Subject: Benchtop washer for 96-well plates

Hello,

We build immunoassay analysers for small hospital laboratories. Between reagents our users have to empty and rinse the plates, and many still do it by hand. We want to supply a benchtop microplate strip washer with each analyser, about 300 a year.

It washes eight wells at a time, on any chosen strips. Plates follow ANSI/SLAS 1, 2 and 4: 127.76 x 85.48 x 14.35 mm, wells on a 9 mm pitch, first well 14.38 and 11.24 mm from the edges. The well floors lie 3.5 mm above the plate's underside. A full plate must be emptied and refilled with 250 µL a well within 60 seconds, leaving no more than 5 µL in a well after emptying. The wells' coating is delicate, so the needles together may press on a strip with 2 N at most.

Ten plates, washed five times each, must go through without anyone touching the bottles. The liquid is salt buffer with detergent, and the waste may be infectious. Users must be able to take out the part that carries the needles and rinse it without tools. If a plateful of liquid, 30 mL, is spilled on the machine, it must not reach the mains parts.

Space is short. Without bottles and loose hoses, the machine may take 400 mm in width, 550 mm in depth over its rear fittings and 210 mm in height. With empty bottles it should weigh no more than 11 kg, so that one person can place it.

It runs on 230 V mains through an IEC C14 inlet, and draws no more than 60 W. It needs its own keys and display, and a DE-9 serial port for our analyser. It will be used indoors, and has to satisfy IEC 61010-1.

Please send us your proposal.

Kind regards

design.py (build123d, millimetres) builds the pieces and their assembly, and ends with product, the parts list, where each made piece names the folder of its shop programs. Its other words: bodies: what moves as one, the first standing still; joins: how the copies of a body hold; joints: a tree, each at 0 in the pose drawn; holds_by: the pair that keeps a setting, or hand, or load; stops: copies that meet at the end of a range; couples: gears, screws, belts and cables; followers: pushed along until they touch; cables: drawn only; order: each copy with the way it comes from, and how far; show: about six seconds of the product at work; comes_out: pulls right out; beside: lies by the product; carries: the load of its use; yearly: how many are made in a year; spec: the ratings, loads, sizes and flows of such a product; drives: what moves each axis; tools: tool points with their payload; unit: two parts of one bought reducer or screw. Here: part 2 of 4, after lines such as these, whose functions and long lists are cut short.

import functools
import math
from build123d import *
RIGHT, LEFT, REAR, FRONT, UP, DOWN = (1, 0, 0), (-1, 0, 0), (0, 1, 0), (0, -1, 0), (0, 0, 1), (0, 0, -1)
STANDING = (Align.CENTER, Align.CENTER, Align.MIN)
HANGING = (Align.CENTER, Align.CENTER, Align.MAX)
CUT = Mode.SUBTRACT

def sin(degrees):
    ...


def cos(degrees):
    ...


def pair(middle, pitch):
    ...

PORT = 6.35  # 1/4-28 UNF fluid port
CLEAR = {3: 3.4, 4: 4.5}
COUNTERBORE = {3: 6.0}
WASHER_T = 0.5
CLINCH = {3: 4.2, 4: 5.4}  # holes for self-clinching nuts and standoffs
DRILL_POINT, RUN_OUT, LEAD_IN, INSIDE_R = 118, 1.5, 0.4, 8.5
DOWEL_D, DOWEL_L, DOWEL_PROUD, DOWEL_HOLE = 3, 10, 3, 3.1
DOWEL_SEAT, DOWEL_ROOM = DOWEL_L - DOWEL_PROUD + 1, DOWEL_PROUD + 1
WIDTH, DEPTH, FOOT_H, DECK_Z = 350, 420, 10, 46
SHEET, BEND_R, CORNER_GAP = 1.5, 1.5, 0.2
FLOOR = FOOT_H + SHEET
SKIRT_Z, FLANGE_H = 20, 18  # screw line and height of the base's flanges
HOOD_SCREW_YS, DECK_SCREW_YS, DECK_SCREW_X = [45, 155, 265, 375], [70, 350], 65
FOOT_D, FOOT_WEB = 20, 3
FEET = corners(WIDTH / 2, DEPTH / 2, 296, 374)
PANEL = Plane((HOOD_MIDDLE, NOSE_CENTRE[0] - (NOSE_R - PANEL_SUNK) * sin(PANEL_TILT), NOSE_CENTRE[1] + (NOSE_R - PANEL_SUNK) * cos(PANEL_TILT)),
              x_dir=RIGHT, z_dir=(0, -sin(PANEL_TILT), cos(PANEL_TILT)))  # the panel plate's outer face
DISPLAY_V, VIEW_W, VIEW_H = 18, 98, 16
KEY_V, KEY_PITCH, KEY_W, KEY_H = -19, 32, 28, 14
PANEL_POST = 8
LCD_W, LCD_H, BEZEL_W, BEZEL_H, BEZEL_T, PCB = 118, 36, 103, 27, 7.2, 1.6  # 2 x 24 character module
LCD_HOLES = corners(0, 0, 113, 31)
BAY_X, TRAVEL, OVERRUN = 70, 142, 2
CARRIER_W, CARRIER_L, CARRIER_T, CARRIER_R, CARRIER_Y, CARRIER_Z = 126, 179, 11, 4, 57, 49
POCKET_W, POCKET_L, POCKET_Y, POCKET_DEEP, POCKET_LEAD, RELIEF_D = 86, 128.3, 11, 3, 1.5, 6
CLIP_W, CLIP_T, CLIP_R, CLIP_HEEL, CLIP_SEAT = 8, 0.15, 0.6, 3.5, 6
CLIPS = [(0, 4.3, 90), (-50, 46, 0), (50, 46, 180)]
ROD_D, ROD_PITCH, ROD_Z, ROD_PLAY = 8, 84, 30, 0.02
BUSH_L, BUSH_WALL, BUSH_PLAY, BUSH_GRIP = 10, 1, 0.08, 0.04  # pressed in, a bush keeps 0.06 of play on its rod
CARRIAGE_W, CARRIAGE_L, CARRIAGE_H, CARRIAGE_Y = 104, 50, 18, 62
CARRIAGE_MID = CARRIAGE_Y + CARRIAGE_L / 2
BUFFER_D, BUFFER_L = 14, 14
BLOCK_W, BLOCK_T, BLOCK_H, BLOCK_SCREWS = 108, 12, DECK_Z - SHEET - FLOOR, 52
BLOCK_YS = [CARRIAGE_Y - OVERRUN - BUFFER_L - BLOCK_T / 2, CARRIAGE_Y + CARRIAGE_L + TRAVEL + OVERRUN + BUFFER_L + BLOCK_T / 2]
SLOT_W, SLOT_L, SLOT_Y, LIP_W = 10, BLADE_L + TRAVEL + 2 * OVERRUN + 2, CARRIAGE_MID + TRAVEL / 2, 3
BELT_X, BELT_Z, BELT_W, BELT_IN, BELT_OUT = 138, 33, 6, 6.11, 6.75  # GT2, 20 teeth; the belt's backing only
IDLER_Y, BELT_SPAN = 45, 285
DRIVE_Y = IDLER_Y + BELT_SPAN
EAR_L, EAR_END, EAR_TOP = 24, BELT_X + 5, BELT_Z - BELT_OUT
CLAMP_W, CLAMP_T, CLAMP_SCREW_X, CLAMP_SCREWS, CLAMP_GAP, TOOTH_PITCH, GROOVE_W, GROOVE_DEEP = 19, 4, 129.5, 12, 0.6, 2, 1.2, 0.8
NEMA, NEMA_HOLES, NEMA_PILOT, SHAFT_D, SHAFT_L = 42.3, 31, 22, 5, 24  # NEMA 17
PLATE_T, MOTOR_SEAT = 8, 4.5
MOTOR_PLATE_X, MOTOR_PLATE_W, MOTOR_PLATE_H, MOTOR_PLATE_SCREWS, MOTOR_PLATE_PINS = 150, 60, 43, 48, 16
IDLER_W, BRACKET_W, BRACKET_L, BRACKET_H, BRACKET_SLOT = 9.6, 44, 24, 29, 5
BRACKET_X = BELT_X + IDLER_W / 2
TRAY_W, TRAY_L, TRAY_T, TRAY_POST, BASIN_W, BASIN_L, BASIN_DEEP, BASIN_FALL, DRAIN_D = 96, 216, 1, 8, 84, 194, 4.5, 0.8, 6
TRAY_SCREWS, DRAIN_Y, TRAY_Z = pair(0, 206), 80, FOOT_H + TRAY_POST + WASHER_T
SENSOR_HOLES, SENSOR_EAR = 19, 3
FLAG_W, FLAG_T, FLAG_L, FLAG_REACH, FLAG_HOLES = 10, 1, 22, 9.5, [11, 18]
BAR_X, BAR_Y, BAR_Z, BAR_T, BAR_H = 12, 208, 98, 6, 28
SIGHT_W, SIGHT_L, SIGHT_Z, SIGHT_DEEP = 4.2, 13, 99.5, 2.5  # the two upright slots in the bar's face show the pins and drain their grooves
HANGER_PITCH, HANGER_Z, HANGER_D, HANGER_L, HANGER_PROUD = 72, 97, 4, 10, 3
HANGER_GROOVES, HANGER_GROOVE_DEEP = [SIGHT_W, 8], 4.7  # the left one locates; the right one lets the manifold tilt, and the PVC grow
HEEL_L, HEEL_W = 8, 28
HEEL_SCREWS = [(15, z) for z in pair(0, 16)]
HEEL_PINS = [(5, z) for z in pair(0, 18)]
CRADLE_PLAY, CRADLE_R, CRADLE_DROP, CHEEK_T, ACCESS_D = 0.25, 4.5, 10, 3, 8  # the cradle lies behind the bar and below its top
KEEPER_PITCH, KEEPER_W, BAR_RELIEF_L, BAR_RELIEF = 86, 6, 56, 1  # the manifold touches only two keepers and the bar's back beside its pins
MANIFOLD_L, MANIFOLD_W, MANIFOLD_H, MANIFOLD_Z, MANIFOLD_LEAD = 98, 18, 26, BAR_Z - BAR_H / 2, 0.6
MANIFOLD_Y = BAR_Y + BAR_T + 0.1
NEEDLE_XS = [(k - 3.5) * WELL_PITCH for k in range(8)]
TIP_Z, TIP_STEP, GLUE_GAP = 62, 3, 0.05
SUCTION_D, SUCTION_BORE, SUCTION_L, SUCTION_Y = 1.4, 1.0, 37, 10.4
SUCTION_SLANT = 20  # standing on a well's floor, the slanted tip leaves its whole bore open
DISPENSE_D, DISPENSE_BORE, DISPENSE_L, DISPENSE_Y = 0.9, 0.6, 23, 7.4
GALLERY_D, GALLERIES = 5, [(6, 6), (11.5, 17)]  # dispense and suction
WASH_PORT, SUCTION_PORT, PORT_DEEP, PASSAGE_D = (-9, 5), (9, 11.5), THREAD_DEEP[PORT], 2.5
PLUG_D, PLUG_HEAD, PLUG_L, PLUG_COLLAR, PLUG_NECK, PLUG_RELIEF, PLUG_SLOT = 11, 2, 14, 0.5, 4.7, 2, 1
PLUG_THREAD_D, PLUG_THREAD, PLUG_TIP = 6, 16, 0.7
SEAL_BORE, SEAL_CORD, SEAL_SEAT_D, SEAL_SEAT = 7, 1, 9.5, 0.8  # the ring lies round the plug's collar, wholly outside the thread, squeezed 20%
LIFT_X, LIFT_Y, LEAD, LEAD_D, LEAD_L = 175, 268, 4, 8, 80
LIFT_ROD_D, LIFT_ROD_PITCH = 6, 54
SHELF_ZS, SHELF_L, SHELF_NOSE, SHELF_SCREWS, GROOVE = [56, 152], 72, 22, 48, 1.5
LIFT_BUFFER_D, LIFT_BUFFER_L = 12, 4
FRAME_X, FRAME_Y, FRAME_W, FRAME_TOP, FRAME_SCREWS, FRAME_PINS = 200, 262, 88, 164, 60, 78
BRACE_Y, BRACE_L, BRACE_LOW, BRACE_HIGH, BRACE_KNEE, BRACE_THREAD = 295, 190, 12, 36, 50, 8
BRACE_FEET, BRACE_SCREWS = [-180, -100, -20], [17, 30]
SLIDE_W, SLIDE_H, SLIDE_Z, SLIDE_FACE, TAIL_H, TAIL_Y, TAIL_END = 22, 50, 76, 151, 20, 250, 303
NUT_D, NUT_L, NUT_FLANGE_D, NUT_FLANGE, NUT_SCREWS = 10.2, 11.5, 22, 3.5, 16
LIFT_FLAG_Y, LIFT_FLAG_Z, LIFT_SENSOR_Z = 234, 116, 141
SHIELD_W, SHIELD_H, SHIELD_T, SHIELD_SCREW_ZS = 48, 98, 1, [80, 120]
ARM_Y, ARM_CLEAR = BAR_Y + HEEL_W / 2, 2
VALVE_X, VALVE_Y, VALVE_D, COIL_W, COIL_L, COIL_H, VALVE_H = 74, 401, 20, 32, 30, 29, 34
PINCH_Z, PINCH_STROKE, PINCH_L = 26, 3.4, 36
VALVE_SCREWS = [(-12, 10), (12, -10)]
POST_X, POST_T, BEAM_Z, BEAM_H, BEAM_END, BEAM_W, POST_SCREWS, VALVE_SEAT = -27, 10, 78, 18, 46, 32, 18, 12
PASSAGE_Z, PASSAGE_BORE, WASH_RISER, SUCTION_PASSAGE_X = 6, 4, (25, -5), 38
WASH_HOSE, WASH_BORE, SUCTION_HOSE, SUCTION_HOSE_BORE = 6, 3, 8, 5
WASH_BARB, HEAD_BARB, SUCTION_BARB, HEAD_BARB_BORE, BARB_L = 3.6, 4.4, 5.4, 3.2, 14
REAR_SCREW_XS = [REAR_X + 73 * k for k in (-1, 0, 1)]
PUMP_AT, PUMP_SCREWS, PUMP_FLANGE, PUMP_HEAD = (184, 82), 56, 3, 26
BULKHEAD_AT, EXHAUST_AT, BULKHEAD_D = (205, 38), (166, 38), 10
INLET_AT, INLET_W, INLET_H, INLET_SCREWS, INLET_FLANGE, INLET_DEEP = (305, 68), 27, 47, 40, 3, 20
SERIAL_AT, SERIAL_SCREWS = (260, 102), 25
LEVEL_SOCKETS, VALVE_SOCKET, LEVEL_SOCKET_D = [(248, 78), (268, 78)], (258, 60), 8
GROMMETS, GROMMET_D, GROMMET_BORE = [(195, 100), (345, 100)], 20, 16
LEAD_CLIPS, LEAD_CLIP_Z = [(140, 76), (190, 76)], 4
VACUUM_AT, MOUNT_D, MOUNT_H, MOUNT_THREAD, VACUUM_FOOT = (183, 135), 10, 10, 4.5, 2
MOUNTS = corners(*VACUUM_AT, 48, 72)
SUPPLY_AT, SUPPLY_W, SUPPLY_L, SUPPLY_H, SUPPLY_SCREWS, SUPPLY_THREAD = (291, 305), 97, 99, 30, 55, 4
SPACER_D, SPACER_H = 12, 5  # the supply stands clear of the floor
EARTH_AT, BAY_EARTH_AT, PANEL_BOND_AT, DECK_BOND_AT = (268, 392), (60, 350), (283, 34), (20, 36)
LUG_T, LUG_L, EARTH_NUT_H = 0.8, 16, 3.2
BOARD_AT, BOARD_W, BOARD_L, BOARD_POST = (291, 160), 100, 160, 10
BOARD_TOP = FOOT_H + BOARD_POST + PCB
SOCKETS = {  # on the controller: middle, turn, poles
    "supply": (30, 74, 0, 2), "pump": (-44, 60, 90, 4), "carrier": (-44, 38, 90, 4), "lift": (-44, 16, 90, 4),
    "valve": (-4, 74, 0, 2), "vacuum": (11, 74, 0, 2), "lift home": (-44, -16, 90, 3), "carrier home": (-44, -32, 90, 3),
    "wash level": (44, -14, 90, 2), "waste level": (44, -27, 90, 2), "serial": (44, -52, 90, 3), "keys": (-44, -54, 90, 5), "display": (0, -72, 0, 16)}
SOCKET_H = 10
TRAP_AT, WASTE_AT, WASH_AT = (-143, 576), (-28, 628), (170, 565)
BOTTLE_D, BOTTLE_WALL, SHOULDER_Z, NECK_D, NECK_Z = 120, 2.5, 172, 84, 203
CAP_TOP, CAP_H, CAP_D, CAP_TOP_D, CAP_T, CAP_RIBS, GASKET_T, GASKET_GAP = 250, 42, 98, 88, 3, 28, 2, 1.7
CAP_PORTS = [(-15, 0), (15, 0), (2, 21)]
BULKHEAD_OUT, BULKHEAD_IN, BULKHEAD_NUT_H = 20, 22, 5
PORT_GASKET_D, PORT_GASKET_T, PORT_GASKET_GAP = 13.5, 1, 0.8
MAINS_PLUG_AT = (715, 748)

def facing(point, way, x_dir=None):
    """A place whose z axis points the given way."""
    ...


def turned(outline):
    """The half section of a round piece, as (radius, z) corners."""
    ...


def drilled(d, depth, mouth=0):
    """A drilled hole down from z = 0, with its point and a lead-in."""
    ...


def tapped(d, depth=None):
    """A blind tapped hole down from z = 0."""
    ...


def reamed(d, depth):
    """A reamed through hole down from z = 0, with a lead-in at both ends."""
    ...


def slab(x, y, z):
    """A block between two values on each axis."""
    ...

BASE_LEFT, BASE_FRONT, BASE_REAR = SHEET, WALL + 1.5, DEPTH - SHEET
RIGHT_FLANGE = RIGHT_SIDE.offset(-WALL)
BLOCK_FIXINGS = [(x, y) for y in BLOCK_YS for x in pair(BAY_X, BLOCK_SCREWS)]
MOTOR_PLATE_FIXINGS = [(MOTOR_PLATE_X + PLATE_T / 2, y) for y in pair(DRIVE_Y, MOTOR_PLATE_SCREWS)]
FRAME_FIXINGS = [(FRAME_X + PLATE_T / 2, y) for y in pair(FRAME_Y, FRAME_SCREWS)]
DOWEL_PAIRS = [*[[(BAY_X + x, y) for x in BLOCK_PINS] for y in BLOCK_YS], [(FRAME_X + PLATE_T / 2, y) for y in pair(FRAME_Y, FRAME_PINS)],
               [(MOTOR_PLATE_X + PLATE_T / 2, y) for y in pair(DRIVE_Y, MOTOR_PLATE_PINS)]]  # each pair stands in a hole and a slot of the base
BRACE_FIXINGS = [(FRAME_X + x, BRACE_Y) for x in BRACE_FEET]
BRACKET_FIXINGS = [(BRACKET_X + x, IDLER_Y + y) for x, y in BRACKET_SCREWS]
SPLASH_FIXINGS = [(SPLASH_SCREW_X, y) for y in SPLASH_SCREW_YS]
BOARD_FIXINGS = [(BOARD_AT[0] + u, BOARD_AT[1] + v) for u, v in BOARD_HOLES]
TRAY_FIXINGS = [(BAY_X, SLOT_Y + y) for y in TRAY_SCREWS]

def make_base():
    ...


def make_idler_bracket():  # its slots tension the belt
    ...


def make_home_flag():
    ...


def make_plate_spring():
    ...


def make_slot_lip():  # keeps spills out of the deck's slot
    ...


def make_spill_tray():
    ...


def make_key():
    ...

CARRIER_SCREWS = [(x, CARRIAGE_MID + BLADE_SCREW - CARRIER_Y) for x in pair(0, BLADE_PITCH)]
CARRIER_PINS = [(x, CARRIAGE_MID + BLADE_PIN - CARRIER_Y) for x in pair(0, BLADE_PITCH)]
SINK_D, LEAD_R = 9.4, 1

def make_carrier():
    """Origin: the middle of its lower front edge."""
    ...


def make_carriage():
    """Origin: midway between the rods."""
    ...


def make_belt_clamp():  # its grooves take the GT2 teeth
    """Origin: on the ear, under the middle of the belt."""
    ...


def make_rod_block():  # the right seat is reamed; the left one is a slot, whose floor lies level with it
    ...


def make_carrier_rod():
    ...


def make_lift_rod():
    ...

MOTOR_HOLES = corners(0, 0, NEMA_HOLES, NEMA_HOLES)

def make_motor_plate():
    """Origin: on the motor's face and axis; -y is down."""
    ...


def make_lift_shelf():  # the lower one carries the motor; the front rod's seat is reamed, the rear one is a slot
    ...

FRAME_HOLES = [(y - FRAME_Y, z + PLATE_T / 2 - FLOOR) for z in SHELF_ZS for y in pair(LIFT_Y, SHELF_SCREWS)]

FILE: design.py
FRAME_BRACE = [(BRACE_Y - FRAME_Y, height) for height in BRACE_SCREWS]
FRAME_WINDOW, FRAME_WINDOW_AT, GROOVE_PLAY = (48, 56), (0, 90), 0.1
FRAME_SENSOR = [(y - FRAME_Y, LIFT_SENSOR_Z - FLOOR) for y in pair(LIFT_FLAG_Y, SENSOR_HOLES)]


def make_lift_frame():
    """Origin: the middle of its foot, on the face that takes the shelves; y is up."""
    with BuildPart() as frame:
        add(slab(pair(0, FRAME_W), (0, FRAME_TOP - FLOOR), (0, PLATE_T)))
        for z in SHELF_ZS:
            add(slab(pair(0, FRAME_W), (z - FLOOR, z - FLOOR + PLATE_T + GROOVE_PLAY), (0, GROOVE)), mode=CUT)
        with BuildSketch():
            with Locations(*FRAME_HOLES, *FRAME_BRACE):
                Circle(CLEAR[4] / 2)
            with Locations(*FRAME_SENSOR):
                Circle(1.5)
            with Locations(FRAME_WINDOW_AT):
                RectangleRounded(*FRAME_WINDOW, INSIDE_R)
        extrude(amount=PLATE_T, mode=CUT)
        with Locations(*[facing((x, 0, PLATE_T / 2), FRONT) for x in pair(0, FRAME_SCREWS)]):
            add(tapped(4), mode=CUT)
        with Locations(*[facing((x, 0, PLATE_T / 2), FRONT) for x in pair(0, FRAME_PINS)]):
            add(drilled(DOWEL_D, DOWEL_SEAT, LEAD_IN), mode=CUT)
    return frame.part


def make_lift_brace():  # runs under the belt, and carries the head's overhang across to the base's left flange
    """Origin: the lower edge of the end that meets the lift frame; y is up."""
    with BuildPart() as brace:
        with BuildSketch() as side:
            Polygon((-BRACE_L, 0), (0, 0), (0, BRACE_HIGH), (-BRACE_KNEE, BRACE_HIGH), (-BRACE_KNEE, BRACE_LOW), (-BRACE_L, BRACE_LOW), align=None)
            fillet(side.vertices().sort_by_distance((-BRACE_KNEE, BRACE_LOW))[0], INSIDE_R)
        extrude(amount=PLATE_T / 2, both=True)
        with Locations(*[facing((x, 0, 0), FRONT) for x in BRACE_FEET]):
            add(tapped(4, BRACE_THREAD), mode=CUT)
        with Locations(*[facing((0, y, 0), RIGHT) for y in BRACE_SCREWS]):
            add(tapped(4), mode=CUT)
    return brace.part


NOSE = SLIDE_FACE - LIFT_X
NOSE_SCREWS = [(NOSE, BAR_Y + y - LIFT_Y, BAR_Z + z - SLIDE_Z) for y, z in HEEL_SCREWS]
NOSE_PINS = [(NOSE, BAR_Y + y - LIFT_Y, BAR_Z + z - SLIDE_Z) for y, z in HEEL_PINS]
NOSE_SHIELD = [(NOSE, ARM_Y - LIFT_Y, z - SLIDE_Z) for z in SHIELD_SCREW_ZS]
SLIDE_FLAG = [(SLIDE_W / 2, LIFT_FLAG_Y - y - LIFT_Y, LIFT_FLAG_Z - SLIDE_Z) for y in FLAG_HOLES]
NUT_BORE = NUT_D + 0.1


def make_lift_slide():
    """Origin: on the lead screw's axis, at its underside."""
    front, half = BAR_Y - LIFT_Y, SLIDE_W / 2
    with BuildPart() as slide:
        with BuildSketch() as plan:
            Polygon((NOSE, front), (half, front), (half, TAIL_END - LIFT_Y), (-half, TAIL_END - LIFT_Y), (-half, front + HEEL_W), (NOSE, front + HEEL_W), align=None)
            fillet(plan.vertices().sort_by_distance((-half, front + HEEL_W))[0], INSIDE_R)
        extrude(amount=SLIDE_H)
        add(slab(pair(0, SLIDE_W), (TAIL_Y - LIFT_Y, TAIL_END - LIFT_Y), (TAIL_H, SLIDE_H)), mode=CUT)
        for y, d, top in ((-LIFT_ROD_PITCH / 2, LIFT_ROD_D + 2 * BUSH_WALL, SLIDE_H), (LIFT_ROD_PITCH / 2, LIFT_ROD_D + 2 * BUSH_WALL, TAIL_H), (0, NUT_BORE, TAIL_H)):
            with Locations((0, y, top)):
                add(reamed(d, top), mode=CUT)
        with Locations(*[(x, 0, TAIL_H) for x in pair(0, NUT_SCREWS)]):
            add(tapped(3), mode=CUT)
        for hole, places, way in ((tapped(4), NOSE_SCREWS, LEFT), (drilled(DOWEL_D, DOWEL_SEAT, LEAD_IN), NOSE_PINS, LEFT),
                                  (tapped(3), NOSE_SHIELD, LEFT), (tapped(3), SLIDE_FLAG, RIGHT)):
            with Locations(*[facing(place, way) for place in places]):
                add(hole, mode=CUT)
    return slide.part


BAR_L = SLIDE_FACE - BAR_X
BAR_MIDDLE, CRADLE_W, CRADLE_TOP = BAY_X - SLIDE_FACE, MANIFOLD_W + CRADLE_PLAY, BAR_H / 2 - CRADLE_DROP
HANGER_XS, HANGER_SEAT = pair(BAR_MIDDLE, HANGER_PITCH), HANGER_Z - HANGER_D / 2 - BAR_Z
KEEPER_XS = [x for middle in pair(BAR_MIDDLE, KEEPER_PITCH) for x in pair(middle, KEEPER_W)]
BEHIND_BAR = HEEL_W + 2 * CRADLE_R
BAR_POCKETS = {  # their x and y limits, corner radius and floor
    "cradle": ((CHEEK_T - BAR_L, -HEEL_L), (BAR_T, BAR_T + CRADLE_W), CRADLE_R, -BAR_H / 2),
    "open back": (KEEPER_XS[1:3], (HEEL_W / 2, BEHIND_BAR), CRADLE_R, -BAR_H / 2),
    "relief": (pair(BAR_MIDDLE, BAR_RELIEF_L), (BAR_T - BAR_RELIEF, BAR_T + MANIFOLD_W), CRADLE_R, -BAR_H / 2),
    "left drop": ((-BAR_L - 2 * CRADLE_R, KEEPER_XS[0]), (BAR_T, BEHIND_BAR), CRADLE_R, CRADLE_TOP),
    "right drop": ((KEEPER_XS[3], -HEEL_L), (BAR_T, BEHIND_BAR), CRADLE_R, CRADLE_TOP),
    **{f"{side} groove": (pair(x, width), (BAR_T - HANGER_GROOVE_DEEP, BAR_T + SIGHT_W), SIGHT_W / 2 - 0.05, HANGER_SEAT) for side, x, width in zip(("left", "right"), HANGER_XS, HANGER_GROOVES)}}


def make_head_bar():
    """Origin: the middle of its front right edge. The manifold lies in a cradle behind it, by its weight alone."""
    with BuildPart() as bar:
        add(slab((-BAR_L, 0), (0, HEEL_W), pair(0, BAR_H)))
        for (left, right), (front, rear), radius, floor in BAR_POCKETS.values():
            with BuildSketch(Plane((left, front, floor))):
                RectangleRounded(right - left, rear - front, radius, align=Align.MIN)
            extrude(amount=BAR_H, mode=CUT)
        with BuildSketch(Plane.XZ):
            with Locations(*[(x, SIGHT_Z - BAR_Z) for x in HANGER_XS]):
                SlotOverall(SIGHT_L, SIGHT_W, rotation=90)
        extrude(amount=-SIGHT_DEEP, mode=CUT)
        with Locations(facing((-BAR_L, *HEEL_SCREWS[0]), LEFT)):  # the lower heel screw and its key go in here
            Cylinder(ACCESS_D / 2, CHEEK_T + 1, align=HANGING, mode=CUT)
        with Locations(*[facing((-HEEL_L, y, z), LEFT) for y, z in HEEL_SCREWS]):
            Cylinder(CLEAR[4] / 2, HEEL_L, align=HANGING, mode=CUT)
        with Locations(*[facing((0, y, z), RIGHT) for y, z in HEEL_PINS]):
            add(drilled(DOWEL_HOLE, DOWEL_ROOM, LEAD_IN), mode=CUT)
    return bar.part


def make_manifold():
    """Origin: the middle of its lower front edge."""
    with BuildPart() as manifold:
        add(slab(pair(0, MANIFOLD_L), (0, MANIFOLD_W), (0, MANIFOLD_H)))
        chamfer(manifold.edges().group_by(Axis.Z)[0], MANIFOLD_LEAD)
        with Locations(*[facing((way * MANIFOLD_L / 2, y, z), (way, 0, 0)) for way in (-1, 1) for y, z in GALLERIES]):
            Cylinder(GALLERY_D / 2, MANIFOLD_L / 2, align=HANGING, mode=CUT)
            Cylinder(PLUG_THREAD_D / 2, PLUG_THREAD, align=HANGING, mode=CUT)
            Cylinder(SEAL_SEAT_D / 2, SEAL_SEAT, align=HANGING, mode=CUT)
        for d, y, (_, z) in zip((DISPENSE_D, SUCTION_D), (DISPENSE_Y, SUCTION_Y), GALLERIES):
            with Locations(*[(x, y, 0) for x in NEEDLE_XS]):
                Cylinder((d + GLUE_GAP) / 2, z, align=STANDING, mode=CUT)
        with Locations((*WASH_PORT, MANIFOLD_H), (*SUCTION_PORT, MANIFOLD_H)):
            add(tapped(PORT), mode=CUT)
        with Locations((*WASH_PORT, MANIFOLD_H)):
            add(drilled(PASSAGE_D, MANIFOLD_H - GALLERIES[0][1]), mode=CUT)
        with Locations((*SUCTION_PORT, MANIFOLD_H)):
            add(drilled(PASSAGE_BORE, MANIFOLD_H - GALLERIES[1][1]), mode=CUT)
        with Locations(*[facing((x, 0, HANGER_Z - MANIFOLD_Z), FRONT) for x in pair(0, HANGER_PITCH)]):
            add(drilled(HANGER_D + GLUE_GAP, HANGER_L - HANGER_PROUD), mode=CUT)
    return manifold.part


def tube(d, bore, length):
    with BuildPart() as piece:
        with BuildSketch():
            Circle(d / 2)
            Circle(bore / 2, mode=CUT)
        extrude(amount=length)
    return piece.part


def make_suction_needle():
    with BuildPart() as needle:
        add(tube(SUCTION_D, SUCTION_BORE, SUCTION_L))
        split(bisect_by=Plane((-SUCTION_D / 2, 0, 0), z_dir=(-sin(SUCTION_SLANT), 0, cos(SUCTION_SLANT))))
    return needle.part


def make_dispense_needle():
    return tube(DISPENSE_D, DISPENSE_BORE, DISPENSE_L)


def make_gallery_plug():  # M6
    r = PLUG_THREAD_D / 2
    with BuildPart() as plug:
        revolve(turned([(0, PLUG_HEAD), (PLUG_D / 2, PLUG_HEAD), (PLUG_D / 2, 0), (SEAL_BORE / 2, 0), (SEAL_BORE / 2, -PLUG_COLLAR), (PLUG_NECK / 2, -PLUG_COLLAR),
                        (PLUG_NECK / 2, -PLUG_RELIEF), (r, -PLUG_RELIEF), (r, PLUG_TIP - PLUG_L), (r - PLUG_TIP, -PLUG_L), (0, -PLUG_L)]), Axis.Z)
        with Locations((0, 0, PLUG_HEAD)):
            Box(PLUG_D + 1, PLUG_SLOT, PLUG_SLOT, align=HANGING, mode=CUT)
    return plug.part


BLOCK_PORTS = [((WASH_RISER[0], BEAM_W / 2, PASSAGE_Z), REAR), ((SUCTION_PASSAGE_X, BEAM_W / 2, PASSAGE_Z), REAR), ((SUCTION_PASSAGE_X, -BEAM_W / 2, PASSAGE_Z), FRONT)]
PORT_REACHES = [BEAM_W / 2 - WASH_RISER[1] + 2, BEAM_W - PORT_DEEP, PORT_DEEP]
VALVE_BORE, POST_THREAD = VALVE_D + 0.3, 16


def make_port_block():
    """Origin: on the valve's axis, under the beam."""
    foot = DECK_Z - BEAM_Z
    with BuildPart() as block:
        with BuildSketch(Plane.XZ):
            Polygon((POST_X, foot), (POST_X + POST_T, foot), (POST_X + POST_T, 0), (BEAM_END, 0), (BEAM_END, BEAM_H), (POST_X, BEAM_H), align=None)
        extrude(amount=BEAM_W / 2, both=True)
        with Locations((0, 0, BEAM_H)):
            add(reamed(VALVE_BORE, BEAM_H), mode=CUT)
            with Locations(*VALVE_SCREWS):
                Cylinder(CLEAR[3] / 2, BEAM_H, align=HANGING, mode=CUT)
                Cylinder(COUNTERBORE[3] / 2, BEAM_H - VALVE_SEAT, align=HANGING, mode=CUT)
            with Locations(WASH_RISER):
                add(tapped(PORT), mode=CUT)
                add(drilled(PASSAGE_D, BEAM_H - PASSAGE_Z), mode=CUT)
        for port, reach in zip(BLOCK_PORTS, PORT_REACHES):
            with Locations(facing(*port)):
                add(tapped(PORT), mode=CUT)
                add(drilled(PASSAGE_BORE, reach), mode=CUT)
        with Locations(*[facing((POST_X + POST_T / 2, y, foot), DOWN) for y in pair(0, POST_SCREWS)]):
            add(tapped(4, POST_THREAD), mode=CUT)
    return block.part


# ================================================================ Standard parts
def round_part(outline):
    with BuildPart() as part:
        revolve(turned(outline), Axis.Z)
    return part.part


def ring(d, bore, length, start=0):
    return round_part([(bore / 2, start), (d / 2, start), (d / 2, start + length), (bore / 2, start + length)])


def hexagon(flats, z=0):
    with BuildSketch(Plane.XY.offset(z)) as section:
        RegularPolygon(flats / 2, 6, major_radius=False)
    return section.sketch


def screw(d, length, head, key):
    """head: its outline from the shank to the top."""
    with BuildPart() as part:
        top = head[-1][1]
        revolve(turned([(0, -length), (d * 0.38, -length), (d / 2, d * 0.12 - length), *head, (0, top)]), Axis.Z)
        extrude(hexagon(key, top), -d * 0.35, mode=CUT)
    return part.part


def make_cap_screw(d, length):  # ISO 4762
    r = {3: 2.75, 4: 3.5}[d]
    return screw(d, length, [(d / 2, 0), (r, 0), (r, d * 0.9), (r * 0.9, d)], {3: 2.5, 4: 3}[d])


def make_button_screw(d, length):  # ISO 7380
    return screw(d, length, [(d / 2, 0), (d * 0.95, 0), (d * 0.95, d * 0.08), (d * 0.85, d * 0.24), (d * 0.65, d * 0.43), (d * 0.42, d * 0.55)], {3: 2, 4: 2.5}[d])


def make_countersunk_screw(length):  # ISO 10642 M4
    return screw(4, length, [(2, -2.48), (4.48, 0)], 2.5)


def make_set_screw(d, length):  # ISO 4026
    return screw(d, length, [(d / 2, 0)], d / 2)


def make_nut(d, flats, height):
    with BuildPart() as nut:
        extrude(hexagon(flats), height)
        Hole(d / 2)
    return nut.part


def make_clinch_nut(d):
    body, height = {3: (6.3, 1.5), 4: (7.9, 2)}[d]
    return round_part([(d / 2, -0.9), (CLINCH[d] / 2, -0.9), (CLINCH[d] / 2, 0), (body / 2, 0), (body / 2, height), (d / 2, height)])


def make_pin(d, length):
    return round_part([(0, 0), (d / 2 - 0.3, 0), (d / 2, 0.3), (d / 2, length - 0.3), (d / 2 - 0.3, length), (0, length)])


def make_stud(d, length):
    return round_part([(0, 0), (d / 2, 0), (d / 2, length - d * 0.12), (d * 0.38, length), (0, length)])


def make_o_ring():
    with BuildPart() as seal:
        Torus((SEAL_BORE + SEAL_CORD) / 2, SEAL_CORD / 2)
    return seal.part


def make_foot():
    return round_part([(CLEAR[4] / 2, 0), (FOOT_D / 2, 0), (FOOT_D / 2 - 1.5, -FOOT_H), (5, -FOOT_H), (5, -FOOT_WEB), (CLEAR[4] / 2, -FOOT_WEB)])


def make_grommet(d, bore):
    r, lip = d / 2, d / 2 + 2
    return round_part([(bore / 2, 1.5), (lip, 1.5), (lip, 0), (r, 0), (r, -SHEET), (lip, -SHEET), (lip, -SHEET - 1.5), (bore / 2, -SHEET - 1.5)])


def make_lead_clip():
    with BuildPart() as clip:
        Box(12, 12, 1.5, align=STANDING)
        with BuildSketch(Plane.YZ):
            with Locations((0, LEAD_CLIP_Z)):
                Circle(3)
                Circle(1.7, mode=CUT)
        extrude(amount=2, both=True)
    return clip.part


def make_earth_lug():
    with BuildPart() as lug:
        Cylinder(4, LUG_T, align=STANDING)
        add([slab((0, LUG_L), pair(0, 4), (0, LUG_T)), slab((LUG_L / 2, LUG_L), pair(0, 4), (0, 4))])
        Hole(2.15)
    return lug.part


# ================================================================ Bought drives and sensors
MOTOR_L, LIFT_MOTOR_L, MOTOR_PLUG, FLAT = 38, 34, 5, 0.5
PULLEY_D, PULLEY_L, PULLEY_HUB, PULLEY_TEETH, PULLEY_FLANGE = 16, 16, 7.6, 20, 1.2
PULLEY_X = BELT_X + (PULLEY_L + PULLEY_HUB - PULLEY_FLANGE) / 2
TEETH_W = PULLEY_L - PULLEY_HUB - PULLEY_FLANGE
IDLER_FLANGE = 0.7  # the race stands proud of both flanges, so that the screw clamps only the race


def make_stepper(length, alone=True):
    """NEMA 17; its face at z = 0 and its plug toward +y. The one that comes with the pump has a flying lead."""
    with BuildPart() as motor:
        with BuildSketch() as outline:
            Rectangle(NEMA, NEMA)
            chamfer(outline.vertices(), 4)
        extrude(amount=-length)
        if alone:
            add(slab(pair(0, 16), (0, NEMA / 2 + MOTOR_PLUG), (1 - length, 9 - length)))
            Cylinder(NEMA_PILOT / 2, 2, align=STANDING)
            with Locations(*MOTOR_HOLES):
                Cylinder(1.5, 4.5, align=HANGING, mode=CUT)
        with Locations((0, 0, 2 - length)):
            Cylinder(SHAFT_D / 2 + 0.03, length + 2, align=STANDING, mode=CUT)
    return motor.part


def make_motor_shaft():
    with BuildPart() as shaft:
        revolve(turned([(0, 2.1 - MOTOR_L), (SHAFT_D / 2, 2.1 - MOTOR_L), (SHAFT_D / 2, SHAFT_L), (0, SHAFT_L)]), Axis.Z)
        add(slab((SHAFT_D / 2 - FLAT, SHAFT_D), pair(0, SHAFT_D), (SHAFT_L - 18, SHAFT_L)), mode=CUT)
    return shaft.part


def make_lead_screw():
    return round_part([(0, 2.1 - LIFT_MOTOR_L), (SHAFT_D / 2, 2.1 - LIFT_MOTOR_L), (SHAFT_D / 2, 2.1), (LEAD_D / 2, 2.1), (LEAD_D / 2, LEAD_L - 1), (LEAD_D / 2 - 1, LEAD_L), (0, LEAD_L)])


def make_lead_nut():
    with BuildPart() as nut:
        Cylinder(NUT_FLANGE_D / 2, NUT_FLANGE, align=STANDING)
        Cylinder(NUT_D / 2, NUT_L, align=HANGING)
        Hole(LEAD_D / 2 + 0.03)
        with GridLocations(NUT_SCREWS, 0, 2, 1):
            Hole(CLEAR[3] / 2)
    return nut.part


def toothed_wheel(hub, rim, bore):
    """GT2, 20 teeth, between two flanges."""
    with BuildPart() as wheel:
        Cylinder(PULLEY_D / 2, hub, align=STANDING)
        with BuildSketch(Plane.XY.offset(hub)):
            Circle(BELT_IN)
            with PolarLocations(BELT_IN - 0.2, PULLEY_TEETH, start_angle=9):
                Circle(0.55, mode=CUT)
        extrude(amount=TEETH_W)
        with Locations((0, 0, hub + TEETH_W)):
            Cylinder(PULLEY_D / 2, rim, align=STANDING)
        Hole(bore / 2)
    return wheel.part


def make_drive_pulley():
    with BuildPart() as pulley:
        add(toothed_wheel(PULLEY_HUB, PULLEY_FLANGE, SHAFT_D + 0.02))
        with Locations(facing((0, 0, PULLEY_HUB / 2), RIGHT)):
            Cylinder(1.5, PULLEY_D, align=STANDING, mode=CUT)
    return pulley.part


def make_belt():
    with BuildPart() as belt:
        with BuildSketch():
            SlotCenterToCenter(BELT_SPAN, 2 * BELT_OUT)
            SlotCenterToCenter(BELT_SPAN, 2 * BELT_IN, mode=CUT)
        extrude(amount=BELT_W / 2, both=True)
    return belt.part


SENSOR_L = 24.5


def make_home_sensor():
    with BuildPart() as sensor:
        Box(SENSOR_L, 6.3, SENSOR_EAR, align=STANDING)
        Box(12, 6.3, 10.8, align=STANDING)
        add(slab(pair(0, 3.1), pair(0, 8), (3.2, 11)), mode=CUT)
        with GridLocations(SENSOR_HOLES, 0, 2, 1):
            Hole(CLEAR[3] / 2)
    return sensor.part


# ================================================================ Bought fluid parts
def barb(d, start, end):
    """The outline of a hose barb, for a revolve."""
    ridge = end + math.copysign(4, start - end)
    return [(d / 2, start), (d / 2, ridge), (d / 2 + 0.4, ridge), (d / 2 - 0.2, end)]


def make_port_barb(d, bore):
    with BuildPart() as fitting:
        revolve(turned([(0, 0.5 - PORT_DEEP), (PORT / 2, 0.5 - PORT_DEEP), (PORT / 2, 1), *barb(d, 1, BARB_L), (0, BARB_L)]), Axis.Z)
        extrude(hexagon(8), 4)
        Hole(bore / 2)
    return fitting.part


def make_bulkhead(d, bore):
    with BuildPart() as fitting:
        revolve(turned([(0, -BULKHEAD_IN), *barb(d, -10, -BULKHEAD_IN)[::-1], (BULKHEAD_D / 2, -10), (BULKHEAD_D / 2, 1), *barb(d, 1, BULKHEAD_OUT), (0, BULKHEAD_OUT)]), Axis.Z)
        extrude(hexagon(13), 4)
        Hole(bore / 2)
    return fitting.part


SLEEVE_START, SLEEVE_L, FILTER_START, FILTER_END, FILTER_D = 8, 22, 21, 50, 56


def make_filter():
    return round_part([(2, FILTER_START), *barb(SUCTION_BARB, 31, FILTER_START)[::-1], (FILTER_D / 2, 33), (FILTER_D / 2, 38), *barb(SUCTION_BARB, 40, FILTER_END), (2, FILTER_END)])


PUMP_BARBS, PUMP_TRACK = [(x, -13) for x in pair(0, 30)], 30
PUMP_BARB_END = PUMP_FLANGE + PUMP_HEAD + 10


def make_pump_head():
    with BuildPart() as head:
        with BuildSketch():
            RectangleRounded(48, PUMP_SCREWS + 10, 8)
            with GridLocations(0, PUMP_SCREWS, 1, 2):
                Circle(CLEAR[3] / 2, mode=CUT)
        extrude(amount=PUMP_FLANGE)
        Cylinder(24, PUMP_FLANGE + PUMP_HEAD, align=STANDING)
        with Locations(*PUMP_BARBS):
            Cylinder(2, PUMP_BARB_END, align=STANDING)
        with Locations((0, 0, PUMP_FLANGE)):
            Cylinder(PUMP_TRACK / 2, PUMP_HEAD, align=STANDING, mode=CUT)
        Hole(SHAFT_D / 2 + 0.5)
    return head.part


def make_pump_rotor():
    with BuildPart() as rotor:
        revolve(turned([(0, 2.1 - MOTOR_L), (SHAFT_D / 2, 2.1 - MOTOR_L), (SHAFT_D / 2, 5), (12, 5), (12, 8), (3, 8), (3, 24), (0, 24)]), Axis.Z)
        with Locations((0, 0, 8)):
            with PolarLocations(8, 3):
                Cylinder(4, 16, align=STANDING)
    return rotor.part


def make_pump_cover():
    return round_part([(0, 0), (PUMP_TRACK / 2, 0), (PUMP_TRACK / 2, 2), (0, 2)])


VACUUM_INLET, VACUUM_OUTLET, VACUUM_MOTOR_END, VACUUM_H = (9, 4, 54), (-9, 4, 54), (0, 46, 22), 62


def make_vacuum_pump():
    with BuildPart() as pump:
        with BuildSketch():
            RectangleRounded(58, 84, 5)
            with Locations(*[(x - VACUUM_AT[0], y - VACUUM_AT[1]) for x, y in MOUNTS]):
                Circle(CLEAR[3] / 2, mode=CUT)
        extrude(amount=VACUUM_FOOT)
        add([slab(pair(0, 36), (-42, -10), (VACUUM_FOOT, 46)), slab(pair(0, 38), (-44, -8), (46, VACUUM_H))])
        with Locations(facing(VACUUM_MOTOR_END, REAR)):
            Cylinder(17.5, 56, align=HANGING)
        with Locations(facing(VACUUM_INLET, REAR), facing(VACUUM_OUTLET, REAR)):
            Cylinder(2.75, 12, align=HANGING)
            Cylinder(2, 16, align=HANGING, mode=CUT)
    return pump.part


def make_silencer():  # outside the case; a hose to a fume hood may take its place
    return round_part([(2, FILTER_START), *barb(SUCTION_BARB, 31, FILTER_START)[::-1], (7, 31), (7, 35), (6, 35), (5, 53), (0, 53), (0, 50), (2, 50)])


def make_rubber_mount():
    return round_part([(0, MOUNT_THREAD), (1.5, MOUNT_THREAD), (1.5, 0), (MOUNT_D / 2, 0), (MOUNT_D / 2, MOUNT_H), (1.5, MOUNT_H), (1.5, MOUNT_H - MOUNT_THREAD), (0, MOUNT_H - MOUNT_THREAD)])


PLUNGER_D = 8


def make_valve_coil():
    with BuildPart() as coil:
        with BuildSketch():
            RectangleRounded(COIL_W, COIL_L, 3)
        extrude(amount=-COIL_H)
        Cylinder(PLUNGER_D / 2 + 0.05, 20, align=HANGING, mode=CUT)
        with Locations(*VALVE_SCREWS):
            Cylinder(1.5, 5, align=HANGING, mode=CUT)
    return coil.part


def make_valve_head():
    with BuildPart() as head:
        Cylinder(VALVE_D / 2, VALVE_H, align=STANDING)
        chamfer(head.edges().sort_by(Axis.Z)[-1], 1.5)
        Cylinder(PLUNGER_D / 2 + 0.05, PINCH_Z + WASH_HOSE / 2 - 1, align=STANDING, mode=CUT)
        with BuildSketch(Plane.XZ):  # the tube's seat and its way in
            with Locations((0, PINCH_Z)):
                Circle(WASH_HOSE / 2 - 0.1)
                Rectangle(VALVE_D, 3.5, align=(Align.MIN, Align.CENTER))
        extrude(amount=VALVE_D, both=True, mode=CUT)
    return head.part


def make_valve_plunger():
    top = PINCH_Z - WASH_HOSE / 2
    return round_part([(0, -20), (PLUNGER_D / 2, -20), (PLUNGER_D / 2, top - 0.5), (PLUNGER_D / 2 - 0.5, top), (0, top)])


NECK_TOP = CAP_TOP - CAP_T - GASKET_GAP


def make_bottle():
    with BuildPart() as bottle:
        for inset, mode in ((0, Mode.ADD), (BOTTLE_WALL, CUT)):
            r, neck = BOTTLE_D / 2 - inset, NECK_D / 2 - 2 * inset
            with BuildSketch(Plane.XZ) as section:
                with BuildLine():
                    Polyline((neck, NECK_Z - inset), (neck, NECK_TOP), (0, NECK_TOP), (0, inset), (r, inset), (r, SHOULDER_Z))
                    TangentArc((r, SHOULDER_Z), (neck, NECK_Z - inset), tangent=(0, 1))
                make_face()
                fillet(section.vertices().sort_by_distance((r, inset))[0], 12 - inset)
            revolve(axis=Axis.Z, mode=mode)
    return bottle.part


def make_cap(ports):
    with BuildPart() as cap:
        with BuildSketch(Plane.XZ) as section:
            Polygon((0, 0), (0, -CAP_T), (NECK_D / 2, -CAP_T), (NECK_D / 2, -CAP_H), (CAP_D / 2, -CAP_H), (CAP_TOP_D / 2 + 1, 0), align=None)
            fillet(section.vertices().group_by(Axis.Y)[-1].sort_by(Axis.X)[-1], 4)
        revolve(axis=Axis.Z)
        with Locations((0, 0, -CAP_H + 2)):  # grip ribs
            with PolarLocations(CAP_D / 2 - 1.2, CAP_RIBS):
                Box(3.6, 2.5, CAP_H / 2 - 3, align=STANDING, rotation=(0, -3, 0))
        with Locations(*CAP_PORTS[:ports]):
            Hole(BULKHEAD_D / 2 + 0.2)
    return cap.part


FLOAT_TOP = 12


def make_level_float(length):
    """Origin: on the shoulder that presses its gasket under the cap."""
    return round_part([(0, FLOAT_TOP), (BULKHEAD_D / 2, FLOAT_TOP), (BULKHEAD_D / 2, 0), (7, 0), (7, -4), (3, -4), (3, 24 - length), (9, 24 - length), (9, 4 - length),
                       (3, 4 - length), (3, -length), (0, -length)])


DIP_L, DIP_TOP = 208, -12


def make_strainer():
    return round_part([(PASSAGE_D / 2, 10), *barb(WASH_BARB, 0, 10)[::-1], (7, 0), (7, -14), (0, -14), (0, -12), (PASSAGE_D / 2, -12)])


# ================================================================ Bought electrics
TERMINALS, TERMINAL_Z = {name: 9.5 * k for k, name in enumerate(("+V", "-V", "PE", "N", "L"))}, 11


def make_power_supply():
    with BuildPart() as supply:
        Box(SUPPLY_W, SUPPLY_L, SUPPLY_H, align=STANDING)
        add(slab(pair(0, SUPPLY_W - 3), (SUPPLY_L / 2 - 14, SUPPLY_L / 2), (6, SUPPLY_H)), mode=CUT)
        with Locations(*[(x, SUPPLY_L / 2 - 6, 6) for x in TERMINALS.values()]):
            Box(8.5, 12, 10, align=STANDING)
        with GridLocations(0, SUPPLY_SCREWS, 1, 2):
            Cylinder(1.5, SUPPLY_THREAD, align=STANDING, mode=CUT)
        with Locations((0, -6, SUPPLY_H)):
            with GridLocations(10, 0, 8, 1):
                Box(3, 66, 1, align=HANGING, mode=CUT)
    return supply.part


INLET_TABS, INLET_TAB_L, C14_V = {"L": (8, -14), "N": (-8, -14), "PE": (0, 16)}, 7, 12


def c13_outline(grip=0):
    with BuildSketch() as outline:
        Rectangle(23 + grip, 15.5 + grip)
        chamfer(outline.vertices().group_by(Axis.Y)[0], 4)
    return outline.sketch


def make_mains_inlet():  # IEC 60320 C14 with rocker switch and fuse drawer; +y is down
    with BuildPart() as inlet:
        with BuildSketch():
            RectangleRounded(INLET_SCREWS + 9, INLET_H + 10, 6)
            with GridLocations(INLET_SCREWS, 0, 2, 1):
                Circle(CLEAR[3] / 2, mode=CUT)
        extrude(amount=INLET_FLANGE)
        with BuildSketch():
            RectangleRounded(INLET_W, INLET_H, 2)
        extrude(amount=-INLET_DEEP)
        add([slab(pair(0, 19), (-22, -10), (INLET_FLANGE, INLET_FLANGE + 4)), slab(pair(0, 23), (-7, 1), (INLET_FLANGE, INLET_FLANGE + 1))])
        with Locations(*[(u, v, -INLET_DEEP) for u, v in INLET_TABS.values()]):
            Box(4.8, 0.8, INLET_TAB_L, align=HANGING)
        extrude(Pos(0, C14_V, INLET_FLANGE) * c13_outline(), -17, mode=CUT)
    return inlet.part


CORD_PLUG_L = 42


def make_cord_plug():  # IEC 60320 C13
    with BuildPart() as plug:
        extrude(c13_outline(0.04), -17)
        with BuildSketch():
            RectangleRounded(25, 18, 3)
        with BuildSketch(Plane.XY.offset(CORD_PLUG_L)):
            RectangleRounded(12, 11, 4.5)
        loft()
    return plug.part


WALL_PLUG_D, WALL_PLUG_L = 36, 50


def make_wall_plug():  # CEE 7/7
    with BuildPart() as plug:
        revolve(turned([(0, 0), (5, 0), (7, 14), (WALL_PLUG_D / 2, WALL_PLUG_L - 18), (WALL_PLUG_D / 2, WALL_PLUG_L), (0, WALL_PLUG_L)]), Axis.Z)
        with Locations(*[(x, 0, WALL_PLUG_L) for x in pair(0, 19)]):
            Cylinder(2.4, 19, align=STANDING)
    return plug.part


SERIAL_DEEP = 10


def make_serial_socket():  # DE-9; its flange lies behind the panel
    with BuildPart() as socket:
        add([slab(pair(0, 31), pair(0, 12.5), (-1, 0)), slab(pair(0, 19), pair(0, 10.5), (-SERIAL_DEEP, 0))])
        with GridLocations(SERIAL_SCREWS, 0, 2, 1):
            Cylinder(2.8, 5, align=HANGING)
            Hole(1.5)
        with BuildSketch() as shell:
            Trapezoid(17.2, 8, 80)
            fillet(shell.vertices(), 2)
        extrude(amount=6)
    return socket.part


def make_jack_screw():
    with BuildPart() as post:
        extrude(hexagon(4.75), 4.5)
        Cylinder(1.5, 6, align=HANGING)
        with Locations((0, 0, 4.5)):
            Cylinder(1.4, 3.5, align=HANGING, mode=CUT)
    return post.part


LEVEL_SOCKET_IN, LEVEL_SOCKET_OUT, LEVEL_PLUG_L = 12, 3, 26


def make_level_socket():
    return round_part([(0, -LEVEL_SOCKET_IN), (LEVEL_SOCKET_D / 2, -LEVEL_SOCKET_IN), (LEVEL_SOCKET_D / 2, 0), (6, 0), (6, LEVEL_SOCKET_OUT), (2.75, LEVEL_SOCKET_OUT), (2.75, -5), (0, -5)])


def make_level_plug():
    return round_part([(0, -7.5), (2.75, -7.5), (2.75, 0), (4.8, 0), (4.8, 16), (3, LEVEL_PLUG_L), (0, LEVEL_PLUG_L)])


LCD_HEADER = (48, 0)


def make_display():
    with BuildPart() as display:
        add(slab(pair(0, LCD_W), pair(0, LCD_H), (-PCB, 0)))
        Box(BEZEL_W, BEZEL_H, BEZEL_T, align=STANDING)
        with Locations((*LCD_HEADER, -PCB)):
            Box(6, 22, SOCKET_H, align=HANGING)
        with Locations(*LCD_HOLES):
            Hole(1.6)
    return display.part

def make_key_switch():
    with BuildPart() as switch:
        Box(6, 6, 3.5, align=STANDING)
        Cylinder(1.75, PANEL_POST, align=STANDING)
    return switch.part


def make_socket(poles):
    """A keyed header with its plug in it."""
    length, width = (28, 9) if poles == 16 else (2.5 * poles + 2.4, 5.8)
    with BuildPart() as socket:
        Box(length, width, SOCKET_H - 3, align=STANDING)
        Box(length - 1.6, width - 1.6, SOCKET_H, align=STANDING)
    return socket.part


# ================================================================ Places
CARRIER = Pos(BAY_X, CARRIER_Y, CARRIER_Z)
CARRIAGE = Pos(BAY_X, CARRIAGE_MID, ROD_Z)
CARRIAGE_FLAG = facing((BAY_X, CARRIAGE_Y, ROD_Z), FRONT, RIGHT)
CARRIAGE_SENSOR = facing((BAY_X, BLOCK_YS[0] + BLOCK_T / 2, ROD_Z), REAR, RIGHT)
ROD_XS = pair(BAY_X, ROD_PITCH)
DRIVE = facing((MOTOR_PLATE_X + PLATE_T, DRIVE_Y, BELT_Z), LEFT, FRONT)
PULLEY = facing((PULLEY_X, DRIVE_Y, BELT_Z), LEFT, FRONT)
IDLER = facing((BRACKET_X, IDLER_Y, BELT_Z), LEFT, FRONT)
LIFT_MOTOR = Location((LIFT_X, LIFT_Y, SHELF_ZS[0]), 180)
LIFT_ROD_YS = pair(LIFT_Y, LIFT_ROD_PITCH)
LIFT_FRAME = facing((FRAME_X, FRAME_Y, FLOOR), RIGHT, REAR)
LIFT_SENSOR = facing((FRAME_X, LIFT_FLAG_Y, LIFT_SENSOR_Z), LEFT, FRONT)
SLIDE = Pos(LIFT_X, LIFT_Y, SLIDE_Z)
SLIDE_FLAG_PLACE = facing((LIFT_X + SLIDE_W / 2, LIFT_FLAG_Y, LIFT_FLAG_Z), RIGHT, FRONT)
MANIFOLD = Pos(BAY_X, MANIFOLD_Y, MANIFOLD_Z)
GALLERY_ENDS = [MANIFOLD * facing((way * MANIFOLD_L / 2, y, z), (way, 0, 0)) for way in (-1, 1) for y, z in GALLERIES]
HEAD_WASH, HEAD_SUCTION = [MANIFOLD * Pos(*port, MANIFOLD_H) for port in (WASH_PORT, SUCTION_PORT)]
VALVE = Pos(VALVE_X, VALVE_Y, BEAM_Z)
BLOCK_WASH_IN = VALVE * Pos(*WASH_RISER, BEAM_H)
BLOCK_WASH_OUT, BLOCK_SUCTION_OUT, BLOCK_SUCTION_IN = [VALVE * facing(*port) for port in BLOCK_PORTS]
PINCH_TUBE = VALVE * facing((0, -PINCH_L / 2, PINCH_Z), REAR)
VACUUM = Pos(*VACUUM_AT, FLOOR + MOUNT_H)
SUPPLY = Pos(*SUPPLY_AT, FLOOR + SPACER_H)
EARTH_STUD, SECOND_TIER = Pos(*EARTH_AT, FOOT_H), SHEET + LUG_T + WASHER_T + EARTH_NUT_H  # the inlet's earth wire lies lowest, under a nut of its own
BOND_STUDS = [facing((PANEL_BOND_AT[0], DEPTH, PANEL_BOND_AT[1]), FRONT, UP), Location((*BAY_EARTH_AT, FOOT_H), 90), facing((DECK_BOND_AT[0], DEPTH, DECK_BOND_AT[1]), FRONT, RIGHT)]
LUGS = [*[EARTH_STUD * Location((0, 0, z), turn) for z, turn in ((SHEET, 0), (SECOND_TIER, -40), (SECOND_TIER + LUG_T, 190))], *[place * Pos(0, 0, SHEET) for place in BOND_STUDS]]
TOP_LUGS = [LUGS[0], *LUGS[2:]]
DISPLAY = PANEL.location * Pos(0, DISPLAY_V, -PANEL_POST)
KEY_BOARD = PANEL.location * Pos(0, KEY_V, -PANEL_POST - PCB)
KEY_SOCKET_U = 0
KEY_SOCKET = KEY_BOARD * facing((KEY_SOCKET_U, 0, 0), DOWN, RIGHT)
WALL_PLUG = facing((*MAINS_PLUG_AT, WALL_PLUG_D / 2), RIGHT, REAR)
TRAP, WASTE, WASH = [Pos(*at, CAP_TOP) for at in (TRAP_AT, WASTE_AT, WASH_AT)]
BARB_PORTS = [cap * Pos(*CAP_PORTS[k]) for cap, k in ((TRAP, 0), (TRAP, 1), (WASTE, 0), (WASTE, 1), (WASH, 1))]
FLOAT_PORTS = [WASTE * Pos(*CAP_PORTS[2]), WASH * Pos(*CAP_PORTS[0])]  # the wash cap's third port stays open as its vent
CAP_BARBS = [port * Pos(0, 0, PORT_GASKET_GAP) for port in BARB_PORTS]
CAP_FLOATS = [port * Pos(0, 0, -CAP_T - PORT_GASKET_GAP) for port in FLOAT_PORTS]


def under_base(places):
    return [facing((x, y, FOOT_H), DOWN) for x, y in places]


def on_board(name):
    u, v, turn, _ = SOCKETS[name]
    return Location((BOARD_AT[0] + u, BOARD_AT[1] + v, BOARD_TOP), turn)


def sockets(poles):
    return [on_board(name) for name, socket in SOCKETS.items() if socket[3] == poles]


if __name__ == "__main__":
    m3x5, m3x6, m4x6, m4x8 = make_button_screw(3, 5), make_button_screw(3, 6), make_button_screw(4, 6), make_button_screw(4, 8)
    m3x8, m3x16, m4x16 = make_cap_screw(3, 8), make_cap_screw(3, 16), make_cap_screw(4, 16)
    m3x10, m4_set, m4_sunk, hanger = make_button_screw(3, 10), make_set_screw(4, 5), make_countersunk_screw(16), make_pin(HANGER_D, HANGER_L)
    clinch3, clinch4, dowel = make_clinch_nut(3), make_clinch_nut(4), make_pin(DOWEL_D, DOWEL_L)
    short_post, long_post, stud = ring(CLINCH[3], 3, PANEL_POST), ring(CLINCH[3], 3, BOARD_POST), make_stud(3, 10)
    m3_nut, m3_washer, thin_nut, socket_nut = make_nut(3, 5.5, 2.4), ring(7, 3.2, WASHER_T), make_nut(BULKHEAD_D, 16, BULKHEAD_NUT_H), make_nut(LEVEL_SOCKET_D, 13, 4)
    bond_stud, lock_washer, m4_nut, lead_clip = make_stud(4, 10), ring(8, 4.3, WASHER_T), make_nut(4, 7, EARTH_NUT_H), make_lead_clip()
    foot, spacer, lug, mount = make_foot(), ring(SPACER_D, CLEAR[3], SPACER_H), make_earth_lug(), make_rubber_mount()
    carrier_rod, lift_rod, rod_block, shelf = make_carrier_rod(), make_lift_rod(), make_rod_block(), make_lift_shelf()
    carrier_bush, lift_bush = [ring(d + 2 * BUSH_WALL + BUSH_GRIP, d + BUSH_PLAY, BUSH_L) for d in (ROD_D, LIFT_ROD_D)]
    buffer, flag, sensor, lip, spring = ring(BUFFER_D, ROD_D - 0.2, BUFFER_L), make_home_flag(), make_home_sensor(), make_slot_lip(), make_plate_spring()
    lift_buffer = ring(LIFT_BUFFER_D, LIFT_ROD_D - 0.2, LIFT_BUFFER_L)
    suction_needle, dispense_needle, plug, o_ring = make_suction_needle(), make_dispense_needle(), make_gallery_plug(), make_o_ring()
    wash_barb, head_barb = make_port_barb(WASH_BARB, PASSAGE_D), make_port_barb(HEAD_BARB, HEAD_BARB_BORE)
    bulkhead, sleeve = make_bulkhead(SUCTION_BARB, PASSAGE_BORE), tube(SUCTION_HOSE, SUCTION_HOSE_BORE, SLEEVE_L)
    key, switch, grommet, jack_screw = make_key(), make_key_switch(), make_grommet(GROMMET_D, GROMMET_BORE), make_jack_screw()
    level_socket, level_plug, port_gasket = make_level_socket(), make_level_plug(), ring(PORT_GASKET_D, BULKHEAD_D, PORT_GASKET_T)
    bottle, cap, gasket = make_bottle(), make_cap(3), ring(NECK_D - 0.4, NECK_D - 10, GASKET_T, -GASKET_T)
    socket = {poles: make_socket(poles) for poles in (2, 3, 4, 5, 16)}
    assembly = Compound(children=[
        Location() * make_base(),  # Base-1
        *[Pos(x, y, FLOOR) * clinch4 for x, y in FEET],  # Foot nut
        *[place * clinch4 for place in under_base(BRACKET_FIXINGS + SPLASH_FIXINGS)],  # Floor nut
        *[facing((BASE_LEFT + SHEET, y, SKIRT_Z), RIGHT) * clinch4 for y in DECK_SCREW_YS],  # Left flange nut
        *[RIGHT_FLANGE.location * facing((y, 0, -SHEET), DOWN) * clinch4 for y in HOOD_SCREW_YS],  # Right flange nut
        *[facing((x, BASE_REAR - SHEET, SKIRT_Z), FRONT) * clinch4 for x in (DECK_SCREW_X, *REAR_SCREW_XS)],  # Rear flange nut
        *[Pos(x, y, FOOT_H) * long_post for x, y in BOARD_FIXINGS],  # Board standoff
        *[Pos(x, y, FOOT_H) * short_post for x, y in TRAY_FIXINGS],  # Tray standoff
        *[Pos(x, y, FOOT_H) * foot for x, y in FEET],  # Foot
        *[place * Pos(0, 0, FOOT_WEB) * m4x8 for place in under_base(FEET)],  # Foot screw
        *[Pos(x, y, FOOT_H + TRAY_POST) * m3_washer for x, y in TRAY_FIXINGS],  # Tray washer
        Pos(BAY_X, SLOT_Y, TRAY_Z) * make_spill_tray(),  # Spill tray-1
        *[Pos(x, y, TRAY_Z + TRAY_T) * m3x6 for x, y in TRAY_FIXINGS],  # Tray screw
        *[Pos(BAY_X, y, FLOOR) * rod_block for y in BLOCK_YS],  # Rod block
        *[place * m4x8 for place in under_base(BLOCK_FIXINGS)],  # Rod block screw
        *[Pos(x, y, FLOOR - DOWEL_PROUD) * dowel for dowels in DOWEL_PAIRS for x, y in dowels],  # Foot pin
        *[facing((x, BLOCK_YS[0] - BLOCK_T / 2, ROD_Z), REAR) * carrier_rod for x in ROD_XS],  # Carrier rod
        *[Pos(x, y, ROD_Z + (ROD_D - ROD_PLAY) / 2 + 5) * m4_set for y in BLOCK_YS for x in ROD_XS],  # Carrier rod set screw
        *[facing((x, y, ROD_Z), REAR) * buffer for y in (BLOCK_YS[0] + BLOCK_T / 2, BLOCK_YS[1] - BLOCK_T / 2 - BUFFER_L) for x in ROD_XS],  # Buffer
        CARRIAGE * make_carriage(),  # Carriage-1
        *[facing((x, y, ROD_Z), REAR) * carrier_bush for x, y in ((ROD_XS[0], CARRIAGE_MID - BUSH_L / 2), (ROD_XS[1], CARRIAGE_Y + LEAD_IN), (ROD_XS[1], CARRIAGE_Y + CARRIAGE_L - BUSH_L - LEAD_IN))],  # Carriage bush
        *[CARRIER * Pos(x, y, DOWEL_PROUD - DOWEL_L) * dowel for x, y in CARRIER_PINS],  # Carrier pin
        *[place * flag for place in (CARRIAGE_FLAG, SLIDE_FLAG_PLACE)],  # Home flag
        *[place * Pos(x, 0, FLAG_T) * m3x6 for place in (CARRIAGE_FLAG, SLIDE_FLAG_PLACE) for x in FLAG_HOLES],  # Flag screw
        *[place * sensor for place in (CARRIAGE_SENSOR, LIFT_SENSOR)],  # Home sensor
        *[place * Pos(x, 0, SENSOR_EAR) * m3x8 for place in (CARRIAGE_SENSOR, LIFT_SENSOR) for x in pair(0, SENSOR_HOLES)],  # Sensor screw
        DRIVE * make_motor_plate(),  # Motor plate-1
        *[place * m4x8 for place in under_base(MOTOR_PLATE_FIXINGS)],  # Motor plate screw, thread lock
        DRIVE * make_stepper(MOTOR_L),  # Carrier motor-1
        DRIVE * make_motor_shaft(),  # Carrier motor shaft-1
        *[place * Pos(x, y, MOTOR_SEAT) * m3x8 for place in (DRIVE, LIFT_MOTOR) for x, y in MOTOR_HOLES],  # Motor screw
        PULLEY * make_drive_pulley(),  # Drive pulley-1
        PULLEY * facing((SHAFT_D / 2 - FLAT + 5, 0, PULLEY_HUB / 2), RIGHT) * make_set_screw(3, 5),  # Pulley set screw-1
        Pos(BRACKET_X, IDLER_Y, FLOOR) * make_idler_bracket(),  # Idler bracket-1
        *[Pos(x, y, FLOOR + SHEET) * m4x6 for x, y in BRACKET_FIXINGS],  # Bracket screw
        IDLER * facing((0, 0, -SHEET), DOWN) * clinch3,  # Idler nut-1
        IDLER * ring(5, 3.02, IDLER_W),  # Idler race-1
        IDLER * Pos(0, 0, (IDLER_W - TEETH_W) / 2 - IDLER_FLANGE) * toothed_wheel(IDLER_FLANGE, IDLER_FLANGE, 5.04),  # Idler pulley-1
        IDLER * Pos(0, 0, IDLER_W) * make_cap_screw(3, 14),  # Idler screw-1
        facing((BELT_X, IDLER_Y + BELT_SPAN / 2, BELT_Z), RIGHT, REAR) * make_belt(),  # Belt-1
        Pos(BELT_X, CARRIAGE_MID, EAR_TOP) * make_belt_clamp(),  # Belt clamp-1
        *[Pos(CLAMP_SCREW_X, y, EAR_TOP + CLAMP_T) * m3x8 for y in pair(CARRIAGE_MID, CLAMP_SCREWS)],  # Clamp screw
        CARRIER * make_carrier(),  # Carrier-1
        *[CARRIER * Pos(x, y, CARRIER_T - POCKET_DEEP - SINK_D / 2 + 4.48) * m4_sunk for x, y in CARRIER_SCREWS],  # Carrier screw, thread lock
        *[CARRIER * Location((x, y, CLIP_SEAT), turn) * spring for x, y, turn in CLIPS],  # Plate spring
        *[CARRIER * Pos(x, y, CLIP_SEAT + CLIP_T) * m3x6 for x, y, _ in CLIPS],  # Spring screw
        facing((FRAME_X, BRACE_Y, FLOOR), FRONT, RIGHT) * make_lift_brace(),  # Lift brace-1
        *[place * m4x8 for place in under_base(BRACE_FIXINGS)],  # Brace foot screw
        *[LIFT_FRAME * Pos(x, y, PLATE_T) * m4x16 for x, y in FRAME_BRACE],  # Brace end screw
        LIFT_FRAME * make_lift_frame(),  # Lift frame-1
        *[place * m4x8 for place in under_base(FRAME_FIXINGS)],  # Frame screw
        *[Pos(LIFT_X, LIFT_Y, z) * shelf for z in SHELF_ZS],  # Lift shelf
        *[LIFT_FRAME * Pos(x, y, PLATE_T) * m4x16 for x, y in FRAME_HOLES],  # Shelf screw
        *[Pos(LIFT_X, y, SHELF_ZS[0]) * lift_rod for y in LIFT_ROD_YS],  # Lift rod
        *[facing((LIFT_X - (LIFT_ROD_D - ROD_PLAY) / 2 - 5, y, z + PLATE_T / 2), LEFT) * m4_set for z in SHELF_ZS for y in LIFT_ROD_YS],  # Lift rod set screw
